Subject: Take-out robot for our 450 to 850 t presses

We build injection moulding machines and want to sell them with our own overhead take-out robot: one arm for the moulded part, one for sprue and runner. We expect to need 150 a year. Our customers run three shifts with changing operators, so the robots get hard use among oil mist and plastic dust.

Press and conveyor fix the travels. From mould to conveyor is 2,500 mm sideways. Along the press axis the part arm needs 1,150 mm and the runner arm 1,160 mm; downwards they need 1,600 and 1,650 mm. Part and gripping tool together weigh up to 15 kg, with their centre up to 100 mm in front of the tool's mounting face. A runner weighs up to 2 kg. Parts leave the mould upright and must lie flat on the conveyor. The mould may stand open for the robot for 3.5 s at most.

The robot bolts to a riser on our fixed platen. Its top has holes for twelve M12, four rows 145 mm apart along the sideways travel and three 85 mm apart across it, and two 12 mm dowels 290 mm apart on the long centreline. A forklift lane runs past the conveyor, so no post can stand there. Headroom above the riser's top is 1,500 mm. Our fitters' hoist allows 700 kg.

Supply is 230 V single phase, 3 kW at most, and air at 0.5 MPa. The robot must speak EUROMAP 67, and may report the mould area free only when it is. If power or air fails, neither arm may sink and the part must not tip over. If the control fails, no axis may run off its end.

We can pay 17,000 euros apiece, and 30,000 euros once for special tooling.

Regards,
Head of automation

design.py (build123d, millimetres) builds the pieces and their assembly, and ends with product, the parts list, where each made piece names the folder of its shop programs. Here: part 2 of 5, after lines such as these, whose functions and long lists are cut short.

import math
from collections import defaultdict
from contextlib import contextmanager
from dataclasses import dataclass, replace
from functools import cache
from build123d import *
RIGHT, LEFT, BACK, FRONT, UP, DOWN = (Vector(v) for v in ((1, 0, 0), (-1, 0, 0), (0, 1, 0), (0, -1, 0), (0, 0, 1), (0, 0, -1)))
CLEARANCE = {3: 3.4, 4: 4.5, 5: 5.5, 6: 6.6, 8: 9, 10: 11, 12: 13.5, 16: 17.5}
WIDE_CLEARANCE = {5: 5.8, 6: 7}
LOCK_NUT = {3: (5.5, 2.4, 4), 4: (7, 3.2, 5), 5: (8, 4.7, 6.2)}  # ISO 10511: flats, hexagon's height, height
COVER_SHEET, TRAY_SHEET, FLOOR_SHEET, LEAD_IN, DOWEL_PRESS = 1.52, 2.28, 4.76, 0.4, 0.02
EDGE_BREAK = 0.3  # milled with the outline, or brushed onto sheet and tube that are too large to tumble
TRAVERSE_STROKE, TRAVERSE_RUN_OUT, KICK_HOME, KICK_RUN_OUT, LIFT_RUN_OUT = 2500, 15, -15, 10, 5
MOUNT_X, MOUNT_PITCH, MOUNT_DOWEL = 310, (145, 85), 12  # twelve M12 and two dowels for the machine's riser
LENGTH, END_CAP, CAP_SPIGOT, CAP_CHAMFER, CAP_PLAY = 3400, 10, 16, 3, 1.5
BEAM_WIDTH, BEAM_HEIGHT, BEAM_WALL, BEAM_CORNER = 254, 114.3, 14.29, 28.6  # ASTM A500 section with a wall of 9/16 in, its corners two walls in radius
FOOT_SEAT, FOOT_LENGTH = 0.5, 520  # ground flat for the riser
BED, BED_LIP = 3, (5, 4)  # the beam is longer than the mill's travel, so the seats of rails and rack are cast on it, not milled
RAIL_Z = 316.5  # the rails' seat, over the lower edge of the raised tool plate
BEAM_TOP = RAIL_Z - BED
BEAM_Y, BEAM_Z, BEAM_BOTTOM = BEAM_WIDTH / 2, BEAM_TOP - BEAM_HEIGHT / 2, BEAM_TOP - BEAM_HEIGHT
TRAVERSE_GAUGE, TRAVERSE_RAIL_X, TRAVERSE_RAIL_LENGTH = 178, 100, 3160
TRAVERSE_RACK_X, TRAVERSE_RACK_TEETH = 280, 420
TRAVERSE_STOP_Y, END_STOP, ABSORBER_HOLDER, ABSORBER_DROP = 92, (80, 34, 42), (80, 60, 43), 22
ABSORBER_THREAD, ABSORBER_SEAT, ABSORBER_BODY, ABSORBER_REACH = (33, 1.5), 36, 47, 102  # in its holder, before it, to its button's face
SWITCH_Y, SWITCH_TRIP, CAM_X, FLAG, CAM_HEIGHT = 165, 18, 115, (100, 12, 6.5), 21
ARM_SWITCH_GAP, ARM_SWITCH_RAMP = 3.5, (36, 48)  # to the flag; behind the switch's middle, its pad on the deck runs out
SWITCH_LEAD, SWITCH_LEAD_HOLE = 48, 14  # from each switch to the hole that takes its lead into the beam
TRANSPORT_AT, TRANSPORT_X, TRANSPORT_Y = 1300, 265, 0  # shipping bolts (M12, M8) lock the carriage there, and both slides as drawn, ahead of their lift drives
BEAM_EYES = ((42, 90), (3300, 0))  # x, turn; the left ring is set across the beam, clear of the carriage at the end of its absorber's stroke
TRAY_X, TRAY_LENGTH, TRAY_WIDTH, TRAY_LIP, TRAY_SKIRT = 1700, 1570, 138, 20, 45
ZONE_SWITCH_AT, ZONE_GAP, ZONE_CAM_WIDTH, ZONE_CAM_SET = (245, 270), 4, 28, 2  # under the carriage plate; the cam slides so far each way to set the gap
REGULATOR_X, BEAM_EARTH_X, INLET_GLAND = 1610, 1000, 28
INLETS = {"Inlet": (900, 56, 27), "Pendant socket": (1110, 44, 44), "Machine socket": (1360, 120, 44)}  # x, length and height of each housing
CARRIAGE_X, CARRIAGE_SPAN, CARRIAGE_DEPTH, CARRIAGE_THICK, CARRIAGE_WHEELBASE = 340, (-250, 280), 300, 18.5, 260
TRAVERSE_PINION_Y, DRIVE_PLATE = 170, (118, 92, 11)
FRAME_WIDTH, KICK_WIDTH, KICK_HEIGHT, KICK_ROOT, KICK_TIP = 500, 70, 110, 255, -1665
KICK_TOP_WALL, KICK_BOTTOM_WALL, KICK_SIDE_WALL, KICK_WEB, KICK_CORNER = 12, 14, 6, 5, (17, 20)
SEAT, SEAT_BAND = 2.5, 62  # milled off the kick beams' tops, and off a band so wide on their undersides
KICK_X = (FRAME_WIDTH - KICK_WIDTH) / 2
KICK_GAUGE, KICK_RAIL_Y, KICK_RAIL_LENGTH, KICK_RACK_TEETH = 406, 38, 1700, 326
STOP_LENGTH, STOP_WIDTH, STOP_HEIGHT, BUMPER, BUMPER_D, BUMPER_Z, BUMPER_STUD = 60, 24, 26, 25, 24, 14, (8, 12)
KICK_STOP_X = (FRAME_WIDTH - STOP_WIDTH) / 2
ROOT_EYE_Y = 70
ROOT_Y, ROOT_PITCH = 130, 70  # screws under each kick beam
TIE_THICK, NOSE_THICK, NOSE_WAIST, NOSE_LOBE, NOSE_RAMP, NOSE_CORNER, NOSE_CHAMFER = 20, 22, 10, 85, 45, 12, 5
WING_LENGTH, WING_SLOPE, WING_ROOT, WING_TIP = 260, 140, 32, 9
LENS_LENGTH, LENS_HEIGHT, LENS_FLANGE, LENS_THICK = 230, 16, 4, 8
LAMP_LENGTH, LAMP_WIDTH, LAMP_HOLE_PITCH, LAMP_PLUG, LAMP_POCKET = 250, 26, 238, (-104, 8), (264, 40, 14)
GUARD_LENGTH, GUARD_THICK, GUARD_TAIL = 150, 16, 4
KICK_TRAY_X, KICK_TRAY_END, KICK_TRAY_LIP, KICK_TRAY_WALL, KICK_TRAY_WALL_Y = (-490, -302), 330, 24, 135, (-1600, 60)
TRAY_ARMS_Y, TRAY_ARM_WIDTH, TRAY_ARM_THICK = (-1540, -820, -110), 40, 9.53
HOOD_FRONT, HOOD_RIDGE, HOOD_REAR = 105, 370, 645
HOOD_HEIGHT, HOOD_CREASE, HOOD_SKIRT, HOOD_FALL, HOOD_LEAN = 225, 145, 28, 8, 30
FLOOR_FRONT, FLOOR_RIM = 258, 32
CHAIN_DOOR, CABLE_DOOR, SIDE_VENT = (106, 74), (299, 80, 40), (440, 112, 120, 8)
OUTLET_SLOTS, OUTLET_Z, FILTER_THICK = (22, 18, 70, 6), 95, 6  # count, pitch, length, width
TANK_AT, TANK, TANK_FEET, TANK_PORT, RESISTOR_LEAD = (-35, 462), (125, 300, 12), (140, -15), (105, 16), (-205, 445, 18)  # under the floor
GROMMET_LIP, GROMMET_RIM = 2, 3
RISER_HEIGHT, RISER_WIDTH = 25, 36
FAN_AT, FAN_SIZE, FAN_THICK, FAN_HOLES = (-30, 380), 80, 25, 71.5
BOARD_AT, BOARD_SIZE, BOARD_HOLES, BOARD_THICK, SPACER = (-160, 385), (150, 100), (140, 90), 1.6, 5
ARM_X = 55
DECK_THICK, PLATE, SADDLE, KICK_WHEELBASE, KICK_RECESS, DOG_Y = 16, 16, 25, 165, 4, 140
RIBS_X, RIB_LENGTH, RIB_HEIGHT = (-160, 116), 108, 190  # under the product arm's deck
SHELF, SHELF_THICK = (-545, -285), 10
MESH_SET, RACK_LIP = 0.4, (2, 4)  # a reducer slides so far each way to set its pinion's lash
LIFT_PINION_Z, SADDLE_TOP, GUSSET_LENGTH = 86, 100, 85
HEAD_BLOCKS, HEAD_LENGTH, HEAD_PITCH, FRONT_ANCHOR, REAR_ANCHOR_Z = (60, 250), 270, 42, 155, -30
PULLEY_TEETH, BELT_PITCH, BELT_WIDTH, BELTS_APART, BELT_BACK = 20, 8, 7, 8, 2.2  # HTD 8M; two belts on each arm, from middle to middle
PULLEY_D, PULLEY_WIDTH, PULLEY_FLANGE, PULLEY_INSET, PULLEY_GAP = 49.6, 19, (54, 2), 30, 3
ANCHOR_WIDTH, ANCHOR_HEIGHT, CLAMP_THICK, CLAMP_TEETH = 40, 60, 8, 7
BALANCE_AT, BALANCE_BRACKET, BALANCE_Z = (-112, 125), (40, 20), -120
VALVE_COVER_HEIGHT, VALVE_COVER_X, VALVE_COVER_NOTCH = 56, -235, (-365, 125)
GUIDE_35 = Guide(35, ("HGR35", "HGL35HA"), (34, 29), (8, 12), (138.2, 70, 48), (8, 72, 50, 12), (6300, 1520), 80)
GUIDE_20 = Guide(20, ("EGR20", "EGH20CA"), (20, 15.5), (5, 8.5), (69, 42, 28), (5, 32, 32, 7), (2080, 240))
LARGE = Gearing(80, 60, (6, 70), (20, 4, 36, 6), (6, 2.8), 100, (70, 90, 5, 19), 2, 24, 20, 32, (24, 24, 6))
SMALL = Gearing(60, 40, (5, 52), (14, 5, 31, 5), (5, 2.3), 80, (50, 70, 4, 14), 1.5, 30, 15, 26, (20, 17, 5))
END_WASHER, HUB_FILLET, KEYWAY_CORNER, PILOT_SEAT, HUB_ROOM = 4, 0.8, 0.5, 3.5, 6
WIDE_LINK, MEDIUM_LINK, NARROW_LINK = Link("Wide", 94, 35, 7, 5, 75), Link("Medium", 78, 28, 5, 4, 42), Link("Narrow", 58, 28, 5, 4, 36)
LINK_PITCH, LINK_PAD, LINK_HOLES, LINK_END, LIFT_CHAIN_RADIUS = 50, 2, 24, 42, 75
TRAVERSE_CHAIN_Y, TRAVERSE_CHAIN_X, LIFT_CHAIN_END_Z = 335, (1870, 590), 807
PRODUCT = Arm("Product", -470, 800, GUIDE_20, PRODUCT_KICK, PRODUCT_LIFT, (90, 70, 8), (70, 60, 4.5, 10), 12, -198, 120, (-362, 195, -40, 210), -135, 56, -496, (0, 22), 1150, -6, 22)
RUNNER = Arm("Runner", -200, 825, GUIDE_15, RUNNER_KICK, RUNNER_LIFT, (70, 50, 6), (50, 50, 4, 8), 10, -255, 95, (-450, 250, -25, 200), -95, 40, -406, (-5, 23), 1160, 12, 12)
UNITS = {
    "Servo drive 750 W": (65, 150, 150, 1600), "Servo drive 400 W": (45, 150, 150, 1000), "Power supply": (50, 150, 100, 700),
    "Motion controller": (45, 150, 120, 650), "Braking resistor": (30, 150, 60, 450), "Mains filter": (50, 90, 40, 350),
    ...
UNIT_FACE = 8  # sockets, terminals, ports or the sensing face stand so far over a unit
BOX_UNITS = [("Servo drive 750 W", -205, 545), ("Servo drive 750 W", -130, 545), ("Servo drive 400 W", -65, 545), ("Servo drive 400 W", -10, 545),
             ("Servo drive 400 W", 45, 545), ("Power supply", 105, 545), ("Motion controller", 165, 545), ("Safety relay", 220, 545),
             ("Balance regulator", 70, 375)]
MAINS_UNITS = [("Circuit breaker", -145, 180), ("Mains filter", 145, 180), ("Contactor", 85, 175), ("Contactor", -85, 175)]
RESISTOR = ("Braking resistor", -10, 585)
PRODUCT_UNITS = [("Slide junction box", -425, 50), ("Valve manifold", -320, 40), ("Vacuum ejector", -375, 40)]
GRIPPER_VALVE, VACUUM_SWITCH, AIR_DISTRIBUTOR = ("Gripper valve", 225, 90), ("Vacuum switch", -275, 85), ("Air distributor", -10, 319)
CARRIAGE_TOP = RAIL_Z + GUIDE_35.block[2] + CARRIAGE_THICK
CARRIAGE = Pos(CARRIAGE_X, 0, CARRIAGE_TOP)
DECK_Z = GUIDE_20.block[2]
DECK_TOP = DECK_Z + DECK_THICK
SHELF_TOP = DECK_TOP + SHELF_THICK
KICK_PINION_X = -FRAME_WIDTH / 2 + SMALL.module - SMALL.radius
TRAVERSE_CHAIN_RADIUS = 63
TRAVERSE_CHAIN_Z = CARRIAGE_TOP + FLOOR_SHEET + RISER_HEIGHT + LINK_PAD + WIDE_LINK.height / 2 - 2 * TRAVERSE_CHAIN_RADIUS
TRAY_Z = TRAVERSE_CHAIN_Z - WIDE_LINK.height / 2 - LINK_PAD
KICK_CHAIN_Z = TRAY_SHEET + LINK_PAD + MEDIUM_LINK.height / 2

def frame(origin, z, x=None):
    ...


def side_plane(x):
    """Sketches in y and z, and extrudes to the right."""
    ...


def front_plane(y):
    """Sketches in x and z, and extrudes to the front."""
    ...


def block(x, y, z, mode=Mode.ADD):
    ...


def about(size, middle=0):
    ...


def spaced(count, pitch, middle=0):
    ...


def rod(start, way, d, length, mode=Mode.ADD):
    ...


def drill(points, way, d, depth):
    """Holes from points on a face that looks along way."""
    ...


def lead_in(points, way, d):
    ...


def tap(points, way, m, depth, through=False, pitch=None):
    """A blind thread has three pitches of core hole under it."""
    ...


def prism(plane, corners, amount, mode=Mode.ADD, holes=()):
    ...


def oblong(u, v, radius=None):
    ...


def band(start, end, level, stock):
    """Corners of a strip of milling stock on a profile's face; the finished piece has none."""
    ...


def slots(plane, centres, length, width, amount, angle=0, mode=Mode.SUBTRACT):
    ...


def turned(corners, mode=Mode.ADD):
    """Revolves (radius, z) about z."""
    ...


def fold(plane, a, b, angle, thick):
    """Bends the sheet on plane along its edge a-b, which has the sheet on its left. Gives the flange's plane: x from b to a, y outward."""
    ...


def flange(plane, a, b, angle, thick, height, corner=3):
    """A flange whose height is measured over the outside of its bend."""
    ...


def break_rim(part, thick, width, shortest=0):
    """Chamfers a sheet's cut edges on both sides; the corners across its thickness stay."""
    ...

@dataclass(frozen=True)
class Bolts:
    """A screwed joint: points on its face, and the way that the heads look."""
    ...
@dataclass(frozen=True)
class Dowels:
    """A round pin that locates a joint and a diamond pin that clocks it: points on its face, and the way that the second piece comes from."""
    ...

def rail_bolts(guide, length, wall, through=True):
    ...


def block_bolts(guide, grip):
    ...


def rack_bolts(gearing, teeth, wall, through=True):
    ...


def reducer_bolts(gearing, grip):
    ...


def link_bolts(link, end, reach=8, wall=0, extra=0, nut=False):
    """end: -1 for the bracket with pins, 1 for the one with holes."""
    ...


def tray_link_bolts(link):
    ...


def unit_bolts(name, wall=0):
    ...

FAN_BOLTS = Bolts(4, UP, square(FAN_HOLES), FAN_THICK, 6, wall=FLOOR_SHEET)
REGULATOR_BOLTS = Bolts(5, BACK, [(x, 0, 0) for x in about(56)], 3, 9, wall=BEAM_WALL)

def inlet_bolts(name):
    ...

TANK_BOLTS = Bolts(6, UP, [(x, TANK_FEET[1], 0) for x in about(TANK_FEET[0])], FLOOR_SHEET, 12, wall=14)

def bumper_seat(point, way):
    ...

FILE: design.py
def make_lock_nut(m):
    flats, hexagon, height = LOCK_NUT[m]
    with BuildPart() as part:
        with BuildSketch():
            RegularPolygon(flats / 2, 6, major_radius=False)
        extrude(amount=hexagon)
        turned([(0, hexagon), (0.47 * flats, hexagon), (0.4 * flats, height), (0, height)])
        drill([(0, 0, height)], UP, m, height)
    return part.part


def make_grommet(length, width, wall):
    """For a hole or slot of that size, through a wall under z = 0."""
    with BuildPart() as part:
        for z, margin, thick, mode in ((0, GROMMET_RIM, 1.5, Mode.ADD), (-wall, 0, wall, Mode.ADD), (-wall - 1.5, GROMMET_RIM, 1.5, Mode.ADD), (-wall - 1.5, -GROMMET_LIP, wall + 3, Mode.SUBTRACT)):
            if length > width:
                slots(Plane.XY.offset(z), [(0, 0)], length + 2 * margin, width + 2 * margin, thick, mode=mode)
            else:
                rod((0, 0, z), UP, width + 2 * margin, thick, mode)
    return part.part


def make_cable_bush(d, wall):
    """Pushed into a wall under z = 0 that is too thick for a grommet; its ribs are left out."""
    with BuildPart() as part:
        turned([(d / 2 - GROMMET_LIP, -wall - 1), (d / 2, -wall), (d / 2, 0), (d / 2 + GROMMET_RIM, 0), (d / 2 + GROMMET_RIM, 1.5), (d / 2 - GROMMET_LIP, 1.5)])
    return part.part


# ---------------------------------------------------------------- traverse beam

TRAVERSE_RAILS = [Pos(TRAVERSE_RAIL_X, y, RAIL_Z) for y in about(TRAVERSE_GAUGE, BEAM_Y)]
TRAVERSE_RACK = Pos(TRAVERSE_RACK_X, TRAVERSE_PINION_Y - LARGE.radius + LARGE.module - LARGE.rack[1], RAIL_Z)
TRAVERSE_ENDS = ((CARRIAGE_X, LEFT), (CARRIAGE_X + TRAVERSE_STROKE, RIGHT))
TRAVERSE_STOPS = [frame((x + way.X * (ABSORBER_HOLDER[0] / 2 + ABSORBER_REACH + TRAVERSE_RUN_OUT), TRAVERSE_STOP_Y, BEAM_TOP), UP, way) for x, way in TRAVERSE_ENDS]
TRAVERSE_SWITCHES = [frame((x + way.X * (CAM_X + FLAG[0] / 2 + SWITCH_TRIP), SWITCH_Y, BEAM_TOP), UP, BACK) for x, way in TRAVERSE_ENDS]
SWITCH_HOLES = [Pos(SWITCH_LEAD, 0, 0) * Pos(switch.position) for switch in TRAVERSE_SWITCHES]
SWITCH_EXIT = frame((INLETS["Machine socket"][0] + 130, BEAM_WIDTH, BEAM_Z - 16), BACK)
RAIL_BEDS = [TRAVERSE_RAILS[0], TRAVERSE_RAILS[1] * Pos(TRAVERSE_RAIL_LENGTH, 0, 0) * Rot(0, 0, 180)]
TRAVERSE_RAIL_BOLTS, TRAVERSE_RACK_BOLTS = rail_bolts(GUIDE_35, TRAVERSE_RAIL_LENGTH, BEAM_WALL).over(BED), rack_bolts(LARGE, TRAVERSE_RACK_TEETH, BEAM_WALL).over(BED)
END_STOP_BOLTS = Bolts(10, UP, [(x, 0, 0) for x in about(48, END_STOP[0] / 2)], END_STOP[2], 15, 11, wall=BEAM_WALL)
END_STOP_DOWELS = Dowels(8, 24, UP, [(END_STOP[0] / 2, y, 0) for y in about(14)])  # side by side, so that the diamond pin's lands face the blow
END_CAPS = [frame((END_CAP, BEAM_Y, BEAM_Z), UP, LEFT), frame((LENGTH - END_CAP, BEAM_Y, BEAM_Z), UP, RIGHT)]
INLET_PLACES = {name: Pos(x, BEAM_WIDTH, BEAM_Z) for name, (x, _, _) in INLETS.items()}
REGULATOR = Pos(REGULATOR_X, BEAM_WIDTH, BEAM_Z)
TRAVERSE_CHAIN_START = Pos(TRAVERSE_CHAIN_X[0], TRAVERSE_CHAIN_Y, TRAVERSE_CHAIN_Z)
MOUNT_HOLES = [(x, y, BEAM_BOTTOM + FOOT_SEAT) for x in spaced(4, MOUNT_PITCH[0], MOUNT_X) for y in spaced(3, MOUNT_PITCH[1], BEAM_Y)]
MOUNT_DOWELS = [(x, BEAM_Y, BEAM_BOTTOM + FOOT_SEAT) for x in about(2 * MOUNT_PITCH[0], MOUNT_X)]
CAP_BOLTS = Bolts(5, DOWN, [(-CAP_SPIGOT / 2, y, BEAM_WALL + 0.3 - BEAM_HEIGHT / 2) for y in about(140)], BEAM_WALL + 0.3, 14, head="Button", wall=14)
BEAM_EARTH = Bolts(5, BACK, [(BEAM_EARTH_X, BEAM_WIDTH, BEAM_Z - 22)], 1, 11, wall=BEAM_WALL)
TRAY_BOLTS = Bolts(6, BACK, [(x, BEAM_WIDTH, TRAY_Z - 30) for x in spaced(6, 300, TRAY_X + TRAY_LENGTH / 2)], 2 * TRAY_SHEET, 12, wall=BEAM_WALL)
ZONE_SWITCH = frame((*ZONE_SWITCH_AT, -CARRIAGE_THICK), DOWN, BACK)
ZONE_CAM_Z = CARRIAGE_TOP - CARRIAGE_THICK - UNITS["Proximity switch"][2] - UNIT_FACE - ZONE_GAP


def stop_bolts(wall):
    return Bolts(8, UP, [(x, 0, 0) for x in (29, 49)], STOP_HEIGHT, 14, 9, wall=wall)


def make_beam():
    end = MOUNT_X + FOOT_LENGTH / 2
    foot = [(end + EDGE_BREAK, BEAM_BOTTOM), (end, BEAM_BOTTOM + EDGE_BREAK), (end, BEAM_BOTTOM + FOOT_SEAT)]
    with BuildPart() as part:
        prism(side_plane(END_CAP), oblong((0, BEAM_WIDTH), about(BEAM_HEIGHT, BEAM_Z), BEAM_CORNER), LENGTH - 2 * END_CAP,
              holes=[oblong(about(BEAM_WIDTH - 2 * BEAM_WALL, BEAM_Y), about(BEAM_HEIGHT - 2 * BEAM_WALL, BEAM_Z), BEAM_CORNER - BEAM_WALL)])
        chamfer([edge for face in faces().filter_by(Axis.X) for edge in face.edges()], EDGE_BREAK)
        prism(front_plane(BEAM_WIDTH), foot + [(2 * MOUNT_X - x, z) for x, z in foot[::-1]], BEAM_WIDTH, Mode.SUBTRACT)
        for bolts in (TRAVERSE_RAIL_BOLTS.at(*TRAVERSE_RAILS), TRAVERSE_RACK_BOLTS.at(TRAVERSE_RACK), END_STOP_BOLTS.at(*TRAVERSE_STOPS), unit_bolts("Proximity switch", BEAM_WALL).at(*TRAVERSE_SWITCHES),
                      TRAY_BOLTS, BEAM_EARTH, *(inlet_bolts(name).at(place) for name, place in INLET_PLACES.items()), REGULATOR_BOLTS.at(REGULATOR)):
            bolts.tap()
        END_STOP_DOWELS.at(*TRAVERSE_STOPS).ream(-1, BEAM_WALL)
        CAP_BOLTS.at(*END_CAPS).clear()
        tap(MOUNT_HOLES, DOWN, 12, BEAM_WALL - FOOT_SEAT, through=True)
        lead_in(MOUNT_HOLES, DOWN, 12)
        drill(MOUNT_DOWELS, DOWN, MOUNT_DOWEL, BEAM_WALL - FOOT_SEAT)
        lead_in(MOUNT_DOWELS, DOWN, MOUNT_DOWEL)
        tap([(CARRIAGE_X + TRANSPORT_AT + TRANSPORT_X, TRAVERSE_STOP_Y, BEAM_TOP)], UP, 12, BEAM_WALL, through=True)
        drill([(x, BEAM_Y, BEAM_TOP) for x, _ in BEAM_EYES], UP, CLEARANCE[16], BEAM_WALL)
        drill([place.position for place in SWITCH_HOLES], UP, SWITCH_LEAD_HOLE, BEAM_WALL)
        drill([SWITCH_EXIT.position], BACK, SWITCH_LEAD_HOLE, BEAM_WALL)
    return part.part


# All three beds are cast at once, on the blasted tube, under one ground master that stands on jack screws. They take up 2 of the tube's
# bow, twist and crown each way, and copy the master's seats and shoulders within 0.02.
def bed(length, back, far, depth):
    """From the shoulder at y = back to y = far."""
    outer = back + math.copysign(BED_LIP[0], back - far)
    prism(Plane.YZ, [(far, -depth), (far, 0), (back, 0), (back, BED_LIP[1]), (outer, BED_LIP[1]), (outer, -depth)], length)


def make_rail_bed():
    """Its outer edge lies on the tube's round corner."""
    half, edge = GUIDE_35.rail[0] / 2, TRAVERSE_GAUGE / 2 - BEAM_Y
    with BuildPart() as part:
        bed(TRAVERSE_RAIL_LENGTH, half, -half, 2 * BED)
        prism(Plane.YZ, oblong((edge, edge + BEAM_WIDTH), (-BED - BEAM_HEIGHT, -BED), BEAM_CORNER), TRAVERSE_RAIL_LENGTH, Mode.SUBTRACT)
        TRAVERSE_RAIL_BOLTS.clear()
    return part.part


def make_rack_bed():
    with BuildPart() as part:
        bed(TRAVERSE_RACK_TEETH * math.pi * LARGE.module, 0, LARGE.rack[1] - 2.25 * LARGE.module, BED)
        TRAVERSE_RACK_BOLTS.clear()
    return part.part


def make_end_stop():
    """Takes the shock absorber's blow, 15 kN, on its face at x = 0."""
    length, width, height = END_STOP
    with BuildPart() as part:
        prism(Plane.XY, oblong((0, length), about(width), 2), height)
        END_STOP_BOLTS.clear()
        END_STOP_DOWELS.ream(1, height)
    return part.part


def make_end_cap():
    """Its spigot is drawn against the tube's lower wall, and has play for the others."""
    inside = about(BEAM_WIDTH - 2 * (BEAM_WALL + CAP_PLAY)), (BEAM_WALL + 0.3 - BEAM_HEIGHT / 2, BEAM_HEIGHT / 2 - BEAM_WALL - 2 * CAP_PLAY)
    with BuildPart() as part:
        prism(Plane.YZ, oblong(about(BEAM_WIDTH), about(BEAM_HEIGHT), BEAM_CORNER), END_CAP)
        chamfer(part.faces().sort_by(Axis.X)[-1].edges(), CAP_CHAMFER)
        prism(Plane.YZ, oblong(*inside, 20), -CAP_SPIGOT, holes=[oblong(*((a + 14, b - 14) for a, b in inside), 10)])
        CAP_BOLTS.tap()
    return part.part


def make_traverse_tray(edge_break=EDGE_BREAK):
    t, (left, right) = TRAY_SHEET, (TRAY_X, TRAY_X + TRAY_LENGTH)
    near, far, floor = BEAM_WIDTH + 3 * t, BEAM_WIDTH + TRAY_WIDTH - 2 * t, Plane.XY.offset(TRAY_Z - t)
    with BuildPart() as part:
        prism(floor, oblong((left, right), (near, far)), t)
        flange(floor, (left, near), (right, near), -90, t, TRAY_SKIRT)
        flange(floor, (right, far), (left, far), 90, t, TRAY_LIP)
        break_rim(part, t, edge_break)
        TRAY_BOLTS.clear()
        tray_link_bolts(WIDE_LINK).at(TRAVERSE_CHAIN_START).tap()
    return part.part


def make_zone_cam(edge_break=EDGE_BREAK):
    """Lies between beam and tray. The zone switch sees its top wherever the arms are clear of the moulding machine"""
    t, (left, right), top = TRAY_SHEET, (TRAY_X, TRAY_X + TRAY_LENGTH), Plane.XY.offset(ZONE_CAM_Z - TRAY_SHEET)
    near, holes = BEAM_WIDTH + 2 * t, [(x, z) for x, _, z in TRAY_BOLTS.points]
    with BuildPart() as part:
        prism(top, oblong((left, right), (near, BEAM_WIDTH + ZONE_CAM_WIDTH)), t)
        flange(top, (left, near), (right, near), -90, t, ZONE_CAM_Z - TRAY_Z + TRAY_SKIRT)
        break_rim(part, t, edge_break)
        slots(front_plane(BEAM_WIDTH + t), holes, CLEARANCE[TRAY_BOLTS.m] + 2 * ZONE_CAM_SET, CLEARANCE[TRAY_BOLTS.m], t, 90)
    return part.part


def make_stop_block():
    """Carries a bumper on its face at x = 0, or serves as the dog that meets one."""
    with BuildPart() as part:
        prism(Plane.XY, oblong((0, STOP_LENGTH), about(STOP_WIDTH), 2), STOP_HEIGHT)
        stop_bolts(DECK_THICK).clear()
        bumper_seat((0, 0, BUMPER_Z), LEFT)
    return part.part


# ---------------------------------------------------------------- drives

def keyway_corners(gearing):
    """DIN 6885."""
    return oblong((0, gearing.shaft[0] / 2 + gearing.key[1]), about(gearing.key[0]), KEYWAY_CORNER)


def make_pinion(gearing):
    d, collar, length, _ = gearing.shaft
    module, teeth, radius, end = gearing.module, gearing.teeth, gearing.radius, -collar - length
    base, root, tip = radius * math.cos(math.radians(20)), radius - 1.25 * module, radius + module

    def flank(r, tooth, hand):
        roll = math.acos(min(base / r, 1))
        half = math.pi / 2 / teeth + math.tan(math.radians(20)) - math.radians(20) - math.tan(roll) + roll
        angle = 2 * math.pi * tooth / teeth + hand * half
        return r * math.cos(angle), r * math.sin(angle)

    with BuildPart() as part:
        with BuildSketch(Plane.XY.offset(end)):
            with BuildLine():
                for k in range(teeth):
                    for hand in (-1, 1):
                        Line(flank(root, k, hand), flank(base, k, hand))
                        ThreePointArc(flank(base, k, hand), flank(radius, k, hand), flank(tip, k, hand))
                    RadiusArc(flank(tip, k, -1), flank(tip, k, 1), -tip)
                    RadiusArc(flank(root, k, 1), flank(root, k + 1, -1), -root)
            make_face()
        extrude(amount=gearing.face, dir=UP)
        hub, shoulder = gearing.hub / 2, end + gearing.face
        turned([(0, end), (hub + 2, end), (hub + 2, shoulder), (hub, shoulder, HUB_FILLET), (hub, -collar), (0, -collar)])
        turned([(0, end), (d / 2, end), (d / 2, -collar - 0.5), (d / 2 + 0.5, -collar), (0, -collar)], Mode.SUBTRACT)
        prism(Plane.XY.offset(end), keyway_corners(gearing), length, Mode.SUBTRACT)
    return part.part


def make_end_washer(gearing):
    m, outside = gearing.shaft[3], gearing.hub / 2 - 1
    hole, sink = CLEARANCE[m] / 2, 1.12 * m  # ISO 10642 seat
    with BuildPart() as part:
        turned([(hole, 0), (outside, 0), (outside, END_WASHER - 0.5), (outside - 0.5, END_WASHER), (sink, END_WASHER), (hole, END_WASHER - sink + hole)])
    return part.part


def reducer_seat(gearing, place, grip, recess=0):
    """For a reducer whose face lies at place: the flanks of a short slot guide its pilot toward the rack, and four screws lock it there."""
    way, bolts = (place * Pos(UP)).position - place.position, reducer_bolts(gearing, grip).at(place)
    slots(Plane(place), [(0, 0)], gearing.pilot + 0.1 + 2 * MESH_SET, gearing.pilot + 0.1, -PILOT_SEAT)
    drill([place.position], way, gearing.hub + HUB_ROOM, grip)
    if recess:
        drill([place.position + way * recess], way, gearing.size + 2, recess)
    drill(bolts.lifted(grip), bolts.way, WIDE_CLEARANCE[bolts.m], grip)


# ---------------------------------------------------------------- carriage and kick frame

TRAVERSE_BLOCKS = [Pos(x, y, RAIL_Z - CARRIAGE_TOP) for x in about(CARRIAGE_WHEELBASE) for y in about(TRAVERSE_GAUGE, BEAM_Y)]
TRAVERSE_DRIVE = frame((0, TRAVERSE_PINION_Y, -CARRIAGE_THICK), UP, FRONT)
DRIVE_PLATE_BOLTS = Bolts(8, UP, [(x, y, -CARRIAGE_THICK) for x in about(100) for y in about(64, TRAVERSE_PINION_Y)], CARRIAGE_THICK, 12, wall=DRIVE_PLATE[2])
HOLDER = Pos(0, TRAVERSE_STOP_Y, -CARRIAGE_THICK)
HOLDER_BOLTS = Bolts(8, UP, [(x, y, 0) for x in about(56) for y in about(46)], CARRIAGE_THICK, 11, 9)
HOLDER_DOWELS = Dowels(8, 24, DOWN, [(0, y, 0) for y in about(46)])
ABSORBERS = [HOLDER * frame((way.X * ABSORBER_HOLDER[0] / 2, 0, -ABSORBER_DROP), way) for way in (LEFT, RIGHT)]
CAMS = [frame((x, SWITCH_Y, -CARRIAGE_THICK), DOWN, RIGHT) for x in about(2 * CAM_X)]
KICK_RAILS = {hand: frame((hand * KICK_GAUGE / 2, KICK_RAIL_Y, KICK_HEIGHT), UP, FRONT) for hand in (-1, 1)}
KICK_RACK = frame((-FRAME_WIDTH / 2 + SMALL.rack[1], KICK_RAIL_Y - KICK_RACK_TEETH * math.pi * SMALL.module, KICK_HEIGHT), UP, BACK)
KICK_STOPS = [frame((KICK_STOP_X, RUNNER.y + DOG_Y + BUMPER + KICK_RUN_OUT - KICK_HOME, KICK_HEIGHT), UP, BACK),
              frame((KICK_STOP_X, PRODUCT.y + DOG_Y - STOP_LENGTH - BUMPER - PRODUCT.kick_end, KICK_HEIGHT), UP, FRONT)]
KICK_LAND = (KICK_RACK.position.X, -(KICK_GAUGE + GUIDE_20.rail[0]) / 2), (KICK_TIP, KICK_RAIL_Y)
FLOOR_BOLTS = Bolts(6, UP, [(x, y, 0) for x in spaced(3, 170) for y in (270, 289)], FLOOR_SHEET, 13)
NOSE_Y = KICK_TIP - TIE_THICK
NOSE_BOLTS = Bolts(5, BACK, [(x, NOSE_Y, KICK_HEIGHT / 2 + z) for x in about(310) for z in about(56)], TIE_THICK, 12, 6)
LAMP_BOLTS = Bolts(3, FRONT, [(x, NOSE_Y, KICK_HEIGHT / 2) for x in about(LAMP_HOLE_PITCH)], SPACER + BOARD_THICK, 6)
LAMP_LEAD = (-205, NOSE_Y, 67)
GUARD_BOLTS = Bolts(5, DOWN, [(KICK_X, KICK_TIP + y, 0) for y in (30, 70)], GUARD_THICK, 11, 7, wall=KICK_BOTTOM_WALL)
TRAY_ARMS = [Pos(0, y, 0) for y in TRAY_ARMS_Y]
TRAY_ARM_BOLTS = Bolts(8, DOWN, [(x, 0, 0) for x in about(22, -KICK_X)], TRAY_ARM_THICK, 16, wall=KICK_BOTTOM_WALL)
KICK_TRAY_BOLTS = Bolts(5, UP, [(ARM_X + (PRODUCT.kick_chain_x + RUNNER.kick_chain_x) / 2, y, 0) for y in about(20)], TRAY_SHEET, 8, head="Button", wall=TRAY_ARM_THICK)


def root_bolts(hand):
    return Bolts(10, DOWN, [(x, y, 0) for x in about(22, hand * KICK_X) for y in spaced(4, ROOT_PITCH, ROOT_Y)], CARRIAGE_THICK, 16, 11, wall=KICK_BOTTOM_WALL)


def root_dowels(hand):
    return Dowels(8, 24, UP, [(hand * KICK_X, y, 0) for y in about(2 * ROOT_PITCH, ROOT_Y)], recessed=-1)


def tie_bolts(hand):
    return Bolts(8, FRONT, [(x, KICK_TIP, z) for x in about(KICK_WIDTH - 18, hand * KICK_X) for z in (10, KICK_HEIGHT - 10)], TIE_THICK, 19, 9)


def hood_bolts(hand, at_floor):
    points = [(hand * FRAME_WIDTH / 2, y, -17) for y in (430, 605)] if at_floor else [(hand * FRAME_WIDTH / 2, 135, 32)]
    return Bolts(4, RIGHT * hand, points, COVER_SHEET, 7, head="Button", wall=FLOOR_SHEET if at_floor else KICK_SIDE_WALL)


def kick_chain_start(arm):
    return frame((ARM_X + arm.kick_chain_x, arm.y + arm.deck[2] - KICK_HOME - arm.kick_stroke / 2, KICK_CHAIN_Z), UP, FRONT)


def flag_bolts(height, wall):
    """The arms' flags are thin, and take button heads."""
    sunk, head = (2.5, "Button") if height == FLAG[2] else (4.5, "Cap")
    return Bolts(4, UP, [(x, 0, 0) for x in about(70)], height, wall + 1 if wall else 7, sunk, head, wall)


def make_flag(height):
    """What a proximity switch sees."""
    with BuildPart() as part:
        prism(Plane.XY, oblong(about(FLAG[0]), about(FLAG[1]), 2), height)
        flag_bolts(height, 8).clear()
    return part.part


def make_carriage_plate():
    with BuildPart() as part:
        prism(Plane.XY, oblong(CARRIAGE_SPAN, (0, CARRIAGE_DEPTH), 10), -CARRIAGE_THICK)
        drill([(0, TRAVERSE_PINION_Y, 0)], UP, LARGE.size + 3, CARRIAGE_THICK)
        drill([(TRANSPORT_X, TRAVERSE_STOP_Y, 0)], UP, CLEARANCE[12], CARRIAGE_THICK)
        for bolts in (block_bolts(GUIDE_35, CARRIAGE_THICK).at(*TRAVERSE_BLOCKS), root_bolts(-1), root_bolts(1), DRIVE_PLATE_BOLTS, HOLDER_BOLTS.at(HOLDER)):
            bolts.clear()
        for dowels in (root_dowels(-1), root_dowels(1), HOLDER_DOWELS.at(HOLDER)):
            dowels.ream(-1, CARRIAGE_THICK)
        for bolts in (flag_bolts(CAM_HEIGHT, 0).at(*CAMS), unit_bolts("Proximity switch").at(ZONE_SWITCH), replace(FLOOR_BOLTS, wall=CARRIAGE_THICK),
                      *(unit_bolts(n).at(Pos(x, y)) for n, x, y in MAINS_UNITS)):
            bolts.tap()
    return part.part


def make_drive_plate():
    """Carries the traverse reducer; it slides 0.5 each way on its screws to set the pinion's lash."""
    length, width, thick = DRIVE_PLATE
    with BuildPart() as part:
        prism(Plane.XY.offset(-CARRIAGE_THICK), oblong(about(length), about(width, TRAVERSE_PINION_Y), 6), -thick)
        drill([TRAVERSE_DRIVE.position], UP, LARGE.pilot + 0.1, PILOT_SEAT)
        drill([TRAVERSE_DRIVE.position], UP, LARGE.hub + HUB_ROOM, thick)
        reducer_bolts(LARGE, thick).at(TRAVERSE_DRIVE).clear()
        DRIVE_PLATE_BOLTS.tap()
    return part.part


def make_absorber_holder():
    length, width, height = ABSORBER_HOLDER
    with BuildPart() as part:
        prism(Plane.XY, oblong(about(length), about(width), 2), -height)
        tap([(length / 2, 0, -ABSORBER_DROP)], RIGHT, ABSORBER_THREAD[0], length, through=True, pitch=ABSORBER_THREAD[1])
        HOLDER_BOLTS.tap()
        HOLDER_DOWELS.ream(1, height)
    return part.part


def kick_section(hand, stock=0):
    """Outline and voids of the kick beam's profile, in x and z; it is extruded with stock on its underside."""
    left, right = about(KICK_WIDTH, hand * KICK_X)
    voids = []
    for skin, wall, way in ((0, KICK_BOTTOM_WALL, 1), (KICK_HEIGHT, KICK_TOP_WALL, -1)):
        web, floor, shoulder = (KICK_HEIGHT - way * KICK_WEB) / 2, skin + way * wall, skin + way * KICK_CORNER[1]
        half = [(KICK_SIDE_WALL, web, 2), (KICK_SIDE_WALL, shoulder, 2), (KICK_CORNER[0], shoulder, 2), (KICK_CORNER[0], floor, 1)]
        voids.append([(left + x, z, r) for x, z, r in half] + [(right - x, z, r) for x, z, r in half[::-1]])
    first, *rest = oblong((left, right), (0, KICK_HEIGHT + SEAT), 2)
    return [first, *band(*about(SEAT_BAND, hand * KICK_X), 0, -stock), *rest], voids


def make_kick_beam(hand):
    """Underside and top are milled true to each other; on the left beam a land stays, whose flanks line up rail and rack."""
    shape, voids = kick_section(hand)
    with BuildPart() as part:
        prism(front_plane(KICK_ROOT), shape, KICK_ROOT - KICK_TIP, holes=voids)
        block(about(KICK_WIDTH, hand * KICK_X), (KICK_TIP, KICK_ROOT), (KICK_HEIGHT, KICK_HEIGHT + SEAT), Mode.SUBTRACT)
        if hand < 0:
            block(*KICK_LAND, (KICK_HEIGHT, KICK_HEIGHT + SEAT))
        root_dowels(hand).ream(1, KICK_BOTTOM_WALL)
        joints = [root_bolts(hand), tie_bolts(hand), hood_bolts(hand, False), rail_bolts(GUIDE_20, KICK_RAIL_LENGTH, KICK_TOP_WALL).at(KICK_RAILS[hand])]
        if hand < 0:
            joints += [rack_bolts(SMALL, KICK_RACK_TEETH, KICK_TOP_WALL, False).at(KICK_RACK), TRAY_ARM_BOLTS.at(*TRAY_ARMS)]
        else:
            joints += [stop_bolts(KICK_CORNER[1]).at(*KICK_STOPS), GUARD_BOLTS]
            tap([(KICK_STOP_X, arm.y + TRANSPORT_Y, KICK_HEIGHT) for arm in (PRODUCT, RUNNER)], UP, 8, KICK_CORNER[1], through=True)
            tap([(KICK_X - 8, ROOT_EYE_Y, KICK_HEIGHT)], UP, 10, KICK_TOP_WALL, through=True)
        for bolts in joints:
            bolts.tap()
    return part.part


def nose_corners():
    half, lobe, waist = FRAME_WIDTH / 2 + 2, FRAME_WIDTH / 2 - NOSE_LOBE, FRAME_WIDTH / 2 - NOSE_LOBE - NOSE_RAMP
    low = [(-half, -3, NOSE_CORNER), (-lobe, -3, 20), (-waist, NOSE_WAIST - 3, 20), (waist, NOSE_WAIST - 3, 20), (lobe, -3, 20), (half, -3, NOSE_CORNER)]
    return low + [(x, KICK_HEIGHT - z, r) for x, z, r in low[::-1]]


def make_tie_plate():
    """Ties the kick beams; its wing ends the chain tray, and the outer chain rolls over it."""
    (left, low, _), *rest = nose_corners()
    wing = [(left, low + WING_ROOT, 8), (left - WING_SLOPE, 2, 50), (left - WING_LENGTH, 2, 3), (left - WING_LENGTH, 2 - WING_TIP, 3), (left - WING_SLOPE, 2 - WING_TIP), (left, low)]
    with BuildPart() as part:
        prism(front_plane(KICK_TIP), rest + wing, TIE_THICK)
        for bolts in (tie_bolts(-1), tie_bolts(1), NOSE_BOLTS):
            bolts.clear()
        LAMP_BOLTS.tap()
        drill([LAMP_LEAD], FRONT, 14, TIE_THICK)
        tap([(0, KICK_TIP - TIE_THICK / 2, KICK_HEIGHT + 3 - NOSE_WAIST)], UP, 10, 20)
    return part.part


def lens_corners(margin):
    return oblong(about(LENS_LENGTH + 2 * margin), about(LENS_HEIGHT + 2 * margin, KICK_HEIGHT / 2), 5 + margin)


def make_nose_cover():
    length, height, depth = LAMP_POCKET
    with BuildPart() as part:
        prism(front_plane(NOSE_Y), nose_corners(), NOSE_THICK)
        chamfer(part.faces().sort_by(Axis.Y)[0].edges(), NOSE_CHAMFER)
        prism(front_plane(NOSE_Y), oblong(about(length), about(height, KICK_HEIGHT / 2), 6), depth + 3, Mode.SUBTRACT)
        prism(front_plane(NOSE_Y), lens_corners(0.15), NOSE_THICK, Mode.SUBTRACT)
        slots(front_plane(NOSE_Y), [(LAMP_LEAD[0] + 40, LAMP_LEAD[2])], 94, 12, 13)  # for the lamp's lead
        NOSE_BOLTS.tap()
    return part.part


def make_lens():
    back = front_plane(NOSE_Y - LAMP_POCKET[2])
    with BuildPart() as part:
        prism(back, lens_corners(LENS_FLANGE), 3)
        prism(back, lens_corners(0), LENS_THICK)
    return part.part


def make_nose_guard():
    side = [(KICK_TIP, 0), (KICK_TIP + GUARD_LENGTH, 0), (KICK_TIP + GUARD_LENGTH, -GUARD_TAIL), (KICK_TIP + 85, -GUARD_THICK, 30), (KICK_TIP + 15, -GUARD_THICK, 8), (KICK_TIP, -GUARD_TAIL)]
    with BuildPart() as part:
        prism(side_plane(KICK_X - KICK_WIDTH / 2), side, KICK_WIDTH + 2)
        GUARD_BOLTS.clear()
    return part.part


def make_tray_arm(edge_break=EDGE_BREAK):
    with BuildPart() as part:
        prism(Plane.XY, oblong((KICK_TRAY_X[0], -KICK_X + KICK_WIDTH / 2), about(TRAY_ARM_WIDTH), 6), -TRAY_ARM_THICK)
        break_rim(part, TRAY_ARM_THICK, edge_break)
        TRAY_ARM_BOLTS.clear()
        KICK_TRAY_BOLTS.tap()
    return part.part


def make_kick_tray(edge_break=EDGE_BREAK):
    """Its tall wall keeps the chains off the pinions and their grease."""
    t = TRAY_SHEET
    left, right = KICK_TRAY_X[0] + 2 * t, KICK_TRAY_X[1] - 2 * t
    with BuildPart() as part:
        prism(Plane.XY, oblong((left, right), (KICK_TIP + 1, KICK_TRAY_END)), t)
        flange(Plane.XY, (left, KICK_TRAY_END), (left, KICK_TIP + 1), 90, t, KICK_TRAY_LIP)
        flange(Plane.XY, (right, KICK_TRAY_WALL_Y[0]), (right, KICK_TRAY_WALL_Y[1]), 90, t, KICK_TRAY_WALL, 8)
        break_rim(part, t, edge_break)
        KICK_TRAY_BOLTS.at(*TRAY_ARMS).clear()
        tray_link_bolts(MEDIUM_LINK).at(kick_chain_start(PRODUCT), kick_chain_start(RUNNER)).tap()
    return part.part


# ---------------------------------------------------------------- control box

FLOOR = Pos(0, 0, FLOOR_SHEET)

TRAVERSE_CHAIN_END = frame((TRAVERSE_CHAIN_X[1] - CARRIAGE_X, TRAVERSE_CHAIN_Y, TRAVERSE_CHAIN_Z + 2 * TRAVERSE_CHAIN_RADIUS - CARRIAGE_TOP), UP, LEFT)
RISER_BOLTS = link_bolts(WIDE_LINK, 1, wall=FLOOR_SHEET, extra=RISER_HEIGHT, nut=True).at(TRAVERSE_CHAIN_END)
BOARD_BOLTS = Bolts(3, UP, [(BOARD_AT[0] + x, BOARD_AT[1] + y, FLOOR_SHEET) for x in about(BOARD_HOLES[0]) for y in about(BOARD_HOLES[1])], SPACER + BOARD_THICK, 6, wall=FLOOR_SHEET)
FLOOR_EARTH = Bolts(5, UP, [(170, 430, FLOOR_SHEET), (-170, 446, FLOOR_SHEET)], 1, 0, wall=FLOOR_SHEET, nut=True)
HOOD_EARTH = Bolts(5, LEFT, [(-FRAME_WIDTH / 2, 446, 80)], COVER_SHEET, 0, head="Button", wall=1, nut=True)
RESISTOR_AT, TANK_PLACE = frame((*RESISTOR[1:], 0), DOWN, BACK), Pos(*TANK_AT)
AIR_DISTRIBUTOR_AT = FLOOR * Pos(*AIR_DISTRIBUTOR[1:]) * Rot(0, 0, 90)


def make_box_floor(edge_break=EDGE_BREAK):
    t = FLOOR_SHEET
    half, rear, rim = FRAME_WIDTH / 2 - 2 * t, HOOD_REAR - COVER_SHEET - 1 - 2 * t, CARRIAGE_DEPTH + 5
    with BuildPart() as part:
        prism(Plane.XY, oblong(about(2 * half), (FLOOR_FRONT, rear)), t)
        for a, b in (((half, rim), (half, rear - 5)), ((half - 5, rear), (5 - half, rear)), ((-half, rear - 5), (-half, rim))):
            flange(Plane.XY, a, b, -90, t, FLOOR_RIM + t)
        break_rim(part, t, edge_break)
        FLOOR_BOLTS.clear()
        TANK_BOLTS.at(TANK_PLACE).clear()
        drill([(TANK_AT[0] + TANK_PORT[0], TANK_AT[1] + TANK_FEET[1], t)], UP, TANK_PORT[1] + 1, t)
        drill([(*RESISTOR_LEAD[:2], t)], UP, RESISTOR_LEAD[2], t)
        for y in spaced(6, 11):  # the fan's intake
            slots(Plane.XY, [(FAN_AT[0], FAN_AT[1] + y)], round(2 * math.sqrt(36 ** 2 - y ** 2)), 6, t)
        for bolts in (RISER_BOLTS, BOARD_BOLTS, FLOOR_EARTH, FAN_BOLTS.at(FLOOR * Pos(*FAN_AT)), hood_bolts(-1, True), hood_bolts(1, True),
                      unit_bolts(AIR_DISTRIBUTOR[0], t).at(AIR_DISTRIBUTOR_AT), unit_bolts(RESISTOR[0], t).at(RESISTOR_AT), *(unit_bolts(n, t).at(FLOOR * Pos(x, y)) for n, x, y in BOX_UNITS)):
            bolts.tap()
    return part.part


def make_chain_riser():
    x = TRAVERSE_CHAIN_END.position.X - LINK_HOLES - 8
    with BuildPart() as part:
        prism(Plane.XY.offset(FLOOR_SHEET), oblong(about(RISER_WIDTH, x), about(WIDE_LINK.width, TRAVERSE_CHAIN_Y), 3), RISER_HEIGHT)
        RISER_BOLTS.clear()
    return part.part


def hood_half(z):
    """Half the hood's inside width at height z."""
    return FRAME_WIDTH / 2 - max(z - HOOD_CREASE, 0) * math.tan(math.radians(HOOD_LEAN))


def hood_roof(y):
    """Height of the roof's underside."""
    return HOOD_HEIGHT - COVER_SHEET - max(y - HOOD_RIDGE, 0) * math.tan(math.radians(HOOD_FALL))


def make_hood_roof(edge_break=EDGE_BREAK):
    """Front wall, roof and rear wall in one strip."""
    t, fall = COVER_SHEET, math.radians(HOOD_FALL)
    top, front, half = Plane.XY.offset(hood_roof(0)), HOOD_FRONT + 2 * t, hood_half(hood_roof(0))
    run = (HOOD_REAR - HOOD_RIDGE - 2 * t) / math.cos(fall)
    rear_half = hood_half(hood_roof(0) - run * math.sin(fall))

    def wall(plane, middle, lower):
        level = plane.origin.Z
        right = [(middle, 0), (hood_half(level - 3), 3), (FRAME_WIDTH / 2, level - HOOD_CREASE + 1), *((x, level - z) for x, z in lower)]
        prism(plane, [(middle + x, v) for x, v in right] + [(middle - x, v) for x, v in right[::-1]], t)

    with BuildPart() as part:
        prism(top, oblong(about(2 * half), (front, HOOD_RIDGE)), t)
        inner = KICK_X - KICK_WIDTH / 2 - 1
        wall(fold(top, (-half, front), (half, front), -90, t), half, [(FRAME_WIDTH / 2, KICK_HEIGHT + 1), (inner, KICK_HEIGHT + 1), (inner, 1)])
        slope = fold(top, (half, HOOD_RIDGE), (-half, HOOD_RIDGE), -HOOD_FALL, t)
        prism(slope, [(0, 0), (2 * half, 0), (half + rear_half, run), (half - rear_half, run)], t)
        wall(fold(slope, (half + rear_half, run), (half - rear_half, run), HOOD_FALL - 90, t), rear_half, [(FRAME_WIDTH / 2, -HOOD_SKIRT)])
        break_rim(part, t, edge_break, shortest=3 * t)  # the ends of its bends melt into the seams
        slots(front_plane(HOOD_REAR + 5), [(x, OUTLET_Z) for x in spaced(*OUTLET_SLOTS[:2])], *OUTLET_SLOTS[2:], 10, 90)  # air outlet
    return part.part


def make_hood_side(hand, edge_break=EDGE_BREAK):
    t, lean = COVER_SHEET, math.radians(HOOD_LEAN)
    plane, crease = side_plane(FRAME_WIDTH / 2), HOOD_CREASE - t * math.tan(lean / 2)
    middle, width, height = (TRAVERSE_CHAIN_Y, *CHAIN_DOOR) if hand > 0 else CABLE_DOOR
    near, far = about(width, middle)
    with BuildPart() as part:
        prism(plane, [(HOOD_FRONT, 1), (near, 1), (near, height, 5), (far, height, 5), (far, -HOOD_SKIRT, 3), (HOOD_REAR, -HOOD_SKIRT), (HOOD_REAR, crease), (HOOD_FRONT, crease)], t)
        shoulder = fold(plane, (HOOD_REAR, crease), (HOOD_FRONT, crease), -HOOD_LEAN, t)
        rise = [(y - HOOD_FRONT, (hood_roof(y) - shoulder.origin.Z) / math.cos(lean) - 0.1) for y in (HOOD_REAR, HOOD_RIDGE, HOOD_FRONT)]
        prism(shoulder, [(0, 0), (HOOD_REAR - HOOD_FRONT, 0), *rise], t)
        slots(plane, [SIDE_VENT[:2]], *SIDE_VENT[2:], t)
        break_rim(part, t, edge_break)
        hood_bolts(1, True).clear()
        hood_bolts(1, False).clear()
        if hand < 0:
            mirror(about=Plane.YZ, mode=Mode.REPLACE)
            HOOD_EARTH.clear()
    return part.part


def make_edge_trim():
    """Lines the door by which the cables leave the hood."""
    (middle, width, height), t, face = CABLE_DOOR, COVER_SHEET, -FRAME_WIDTH / 2 - COVER_SHEET

    def arch(margin):
        near, far = about(width + 2 * margin, middle)
        return [(near, FLOOR_SHEET + 1), (near, height + margin, 5 + margin), (far, height + margin, 5 + margin), (far, FLOOR_SHEET + 1)]

    with BuildPart() as part:
        for x, margin, thick in ((face - 1.5, GROMMET_RIM, 1.5), (face, 0, t), (face + t, GROMMET_RIM, 1.5)):
            prism(side_plane(x), arch(margin), thick)
        prism(side_plane(face - 1.5), arch(-GROMMET_LIP), t + 3, Mode.SUBTRACT)
    return part.part


def make_io_board():
    with BuildPart() as part:
        prism(Plane.XY, oblong(about(BOARD_SIZE[0]), about(BOARD_SIZE[1])), BOARD_THICK)
        drill([(x, y, BOARD_THICK) for x in about(BOARD_HOLES[0]) for y in about(BOARD_HOLES[1])], UP, 3.2, BOARD_THICK)
    return part.part


def make_lamp_board():
    with BuildPart() as part:
        prism(Plane.XY, oblong(about(LAMP_LENGTH), about(LAMP_WIDTH)), BOARD_THICK)
        drill([(x, 0, BOARD_THICK) for x in about(LAMP_HOLE_PITCH)], UP, 3.2, BOARD_THICK)
    return part.part


# ---------------------------------------------------------------- slides

KICK_BLOCKS = [frame((x - ARM_X, y, 0), UP, FRONT) for x in about(KICK_GAUGE) for y in (0, KICK_WHEELBASE)]
KICK_DRIVE = frame((KICK_PINION_X - ARM_X, KICK_WHEELBASE, DECK_TOP - KICK_RECESS), UP, RIGHT)
KICK_DOG = frame((KICK_STOP_X - ARM_X, DOG_Y, DECK_Z), DOWN, FRONT)
DECK_MIDDLE = DECK_Z + DECK_THICK / 2
SLIDE_BUMPER = (100, PRODUCT.deck[3], DECK_MIDDLE)
GRIPPER_VALVE_AT = frame((*GRIPPER_VALVE[1:], DECK_Z), DOWN, RIGHT)
VACUUM_SWITCH_AT = Pos(*VACUUM_SWITCH[1:], SHELF_TOP + VALVE_COVER_HEIGHT)
LEAD_SLOT, LEAD_SLOT_AT = (56, 24), Pos(-420, KICK_WHEELBASE, SHELF_TOP + VALVE_COVER_HEIGHT)  # for the kick motor's leads
GRIPPER_HOSE_HOLE = (28, 175)  # diameter, y
SWITCH_BOLTS = replace(unit_bolts(VACUUM_SWITCH[0], COVER_SHEET), m=3, nut=True).at(VACUUM_SWITCH_AT)
GUSSET_FOOT_BOLTS = Bolts(8, DOWN, [(-PLATE / 2, -y, 0) for y in (36, 66)], DECK_THICK, 13, 9)
GUSSET_BACK_BOLTS = Bolts(8, BACK, [(-PLATE / 2, 0, z) for z in (14, 42)], SADDLE, 14, 9)
RIBS = [Pos(x, PRODUCT.saddle_y, DECK_Z) for x in RIBS_X]
RIB_TOP_BOLTS = Bolts(8, UP, [(-PLATE / 2, -y, 0) for y in spaced(3, 32, 64)], DECK_THICK, 18, 9)
RIB_BACK_BOLTS = Bolts(8, BACK, [(-PLATE / 2, 0, -z) for z in spaced(4, 46, 102)], SADDLE, 19, 9)
SHELF_BOLTS = Bolts(6, UP, [(x, y, DECK_TOP) for x in (-350, -296) for y in (-28, 112)], SHELF_THICK, 15, wall=DECK_THICK)
BALANCE_BOLTS = Bolts(6, BACK, [(x, PRODUCT.saddle_y, BALANCE_Z - BALANCE_BRACKET[1] / 2) for x in about(18, BALANCE_AT[0] + 1)], SADDLE, 12, 7)


def arm_origin(arm):
    return CARRIAGE * Pos(ARM_X, arm.y, KICK_HEIGHT)


def gusset_place(arm):
    return Pos(arm.gusset_x, arm.saddle_y, DECK_TOP)


def cheek_place(arm):
    return Pos(arm.reducer_x, arm.saddle_y, DECK_TOP)


def lift_drive(arm):
    return frame((arm.reducer_x, arm.pinion_y, LIFT_PINION_Z), RIGHT, FRONT)


def saddle_blocks(arm):
    return [frame((0, arm.stage_y + arm.first[1] / 2, z), BACK, UP) for z in (arm.saddle_foot + 38, SADDLE_TOP - 40)]


def cap_bumpers(arm, level):
    """They meet the saddle's edge; the product arm has two on each cap."""
    return [(x, arm.saddle_y + SADDLE / 2, level) for x in (about(60) if arm is PRODUCT else [0])]


def arm_switch(arm):
    return frame((arm.second[0] / 2 + FLAG[2] + ARM_SWITCH_GAP + UNIT_FACE + UNITS["Proximity switch"][2], arm.switch_y, DECK_MIDDLE), LEFT, UP)


def arm_flag(arm):
    """On the second stage itself, so that the switch lets go as soon as that has sunk by 15, whatever its belt does."""
    return frame((arm.second[0] / 2, arm.switch_y, DECK_MIDDLE + 15 - FLAG[0] / 2), RIGHT, UP)


def bridge_bolts(arm):
    return Bolts(6, FRONT, [(x, arm.saddle_y + SADDLE, DECK_MIDDLE) for x in (-70, -40, 40)], SADDLE, 12, 7, wall=(arm.deck[3] - arm.saddle_y - SADDLE) * (arm is PRODUCT))


def bridge_dowels(arm):
    return Dowels(6, 16, FRONT, [(x, arm.saddle_y + SADDLE, DECK_MIDDLE) for x in (-55, 0)])


def anchor_places(arm):
    """Rear and front belt anchors, on the belt's inner face; y points to the plate that carries each."""
    return [frame((arm.belt_x, arm.stage_y + PULLEY_D / 2, REAR_ANCHOR_Z), UP, RIGHT), frame((arm.belt_x, arm.stage_y - PULLEY_D / 2, arm.top - FRONT_ANCHOR), UP, LEFT)]


def anchor_bolts(arm, plate):
    return Bolts(5, BACK, [(x, 0, z) for x in about(27) for z in about(40)], BELT_BACK + arm.post + plate, CLAMP_THICK + 3, 5.5, wall=CLAMP_THICK)


def kick_chain_end(arm):
    return frame((arm.kick_chain_x, arm.deck[2], (DECK_TOP if arm is PRODUCT else DECK_Z) - LINK_PAD - MEDIUM_LINK.height / 2), DOWN, BACK)


def kick_chain_bolts(arm):
    return link_bolts(MEDIUM_LINK, 1, 8, SHELF_THICK if arm is PRODUCT else DECK_THICK).at(kick_chain_end(arm))


def cable_way(arm):
    return oblong(about(MEDIUM_LINK.width - 6, arm.kick_chain_x), (25, 85), 6)


def lift_chain_start(arm):
    return frame((arm.chain_x - 2 * LIFT_CHAIN_RADIUS, arm.lift_chain[0], DECK_MIDDLE + LINK_HOLES), RIGHT, UP)


def lift_chain_end(arm):
    return frame((arm.chain_x, arm.lift_chain[0], LIFT_CHAIN_END_Z), LEFT, DOWN)


def cover_bolts(arm):
    _, right, front, _ = arm.deck
    if arm is PRODUCT:
        level, rows = DECK_TOP + SHELF_THICK / 2, [(FRONT, [(x, front) for x in (-440, -322)]), (LEFT, [(SHELF[0], y) for y in (10, 160)])]
    else:
        level, rows = DECK_MIDDLE, [(RIGHT, [(right, y) for y in (0, 165)])]
    return [Bolts(4, way, [(x, y, level) for x, y in points], COVER_SHEET, 9, head="Button") for way, points in rows]


def make_deck(arm):
    """Bridges both kick beams; the telescope and its chain hang in the notch."""
    left, right, front, rear = arm.deck
    bridge, cheek, pad = arm.saddle_y + SADDLE, arm.reducer_x - PLATE, arm_switch(arm).position.X
    ramp = [(cheek, arm.switch_y + ARM_SWITCH_RAMP[1], 10), (pad, arm.switch_y + ARM_SWITCH_RAMP[0], 10)] if arm is PRODUCT else []
    corners = [(left, front, 4), (arm.notch_x, front), (arm.notch_x, arm.notch_y, 6), (arm.gusset_x, arm.notch_y, 4), (arm.gusset_x, bridge, 6),
               (cheek, bridge, 6), *ramp, (pad, front, 4), (right, front, 4), (right, rear, 4), (left, rear, 4)]
    with BuildPart() as part:
        prism(Plane.XY.offset(DECK_Z), corners, DECK_THICK)
        drill([(KICK_STOP_X - ARM_X, TRANSPORT_Y, DECK_TOP)], UP, CLEARANCE[8], DECK_THICK)
        reducer_seat(SMALL, KICK_DRIVE, DECK_THICK - KICK_RECESS, KICK_RECESS)
        block_bolts(GUIDE_20, DECK_THICK).at(*KICK_BLOCKS).clear()
        bridge_dowels(arm).ream(-1, 10)
        GUSSET_FOOT_BOLTS.at(gusset_place(arm)).clear()
        cheek_foot_bolts(arm).at(cheek_place(arm)).clear()
        joints = [stop_bolts(DECK_THICK).at(KICK_DOG), bridge_bolts(arm), link_bolts(NARROW_LINK, -1, 8).at(lift_chain_start(arm)), unit_bolts("Proximity switch").at(arm_switch(arm))]
        if arm is PRODUCT:
            joints.append(SHELF_BOLTS)
            RIB_TOP_BOLTS.at(*RIBS).clear()
            bumper_seat(SLIDE_BUMPER, BACK)
        else:
            joints += [kick_chain_bolts(arm), *cover_bolts(arm), unit_bolts(GRIPPER_VALVE[0], DECK_THICK).at(GRIPPER_VALVE_AT)]
            prism(Plane.XY.offset(DECK_Z), cable_way(arm), DECK_THICK, Mode.SUBTRACT)
            drill([(GRIPPER_VALVE[1], GRIPPER_HOSE_HOLE[1], DECK_TOP)], UP, GRIPPER_HOSE_HOLE[0], DECK_THICK)
        for bolts in joints:
            bolts.tap()
    return part.part


def make_valve_shelf():
    """Lies on the product deck, and so leaves 18 over the runner's chain."""
    (left, right), (_, _, front, rear), (step_x, step_y) = SHELF, PRODUCT.deck, VALVE_COVER_NOTCH
    with BuildPart() as part:
        prism(Plane.XY.offset(DECK_TOP), [(left, front, 4), (right, front, 4), (right, step_y, 4), (step_x, step_y, 6), (step_x, rear, 4), (left, rear, 4)], SHELF_THICK, holes=[cable_way(PRODUCT)])
        SHELF_BOLTS.clear()
        for bolts in (kick_chain_bolts(PRODUCT), *cover_bolts(PRODUCT), *(unit_bolts(n, SHELF_THICK).at(Pos(x, y, SHELF_TOP)) for n, x, y in PRODUCT_UNITS)):
            bolts.tap()
    return part.part
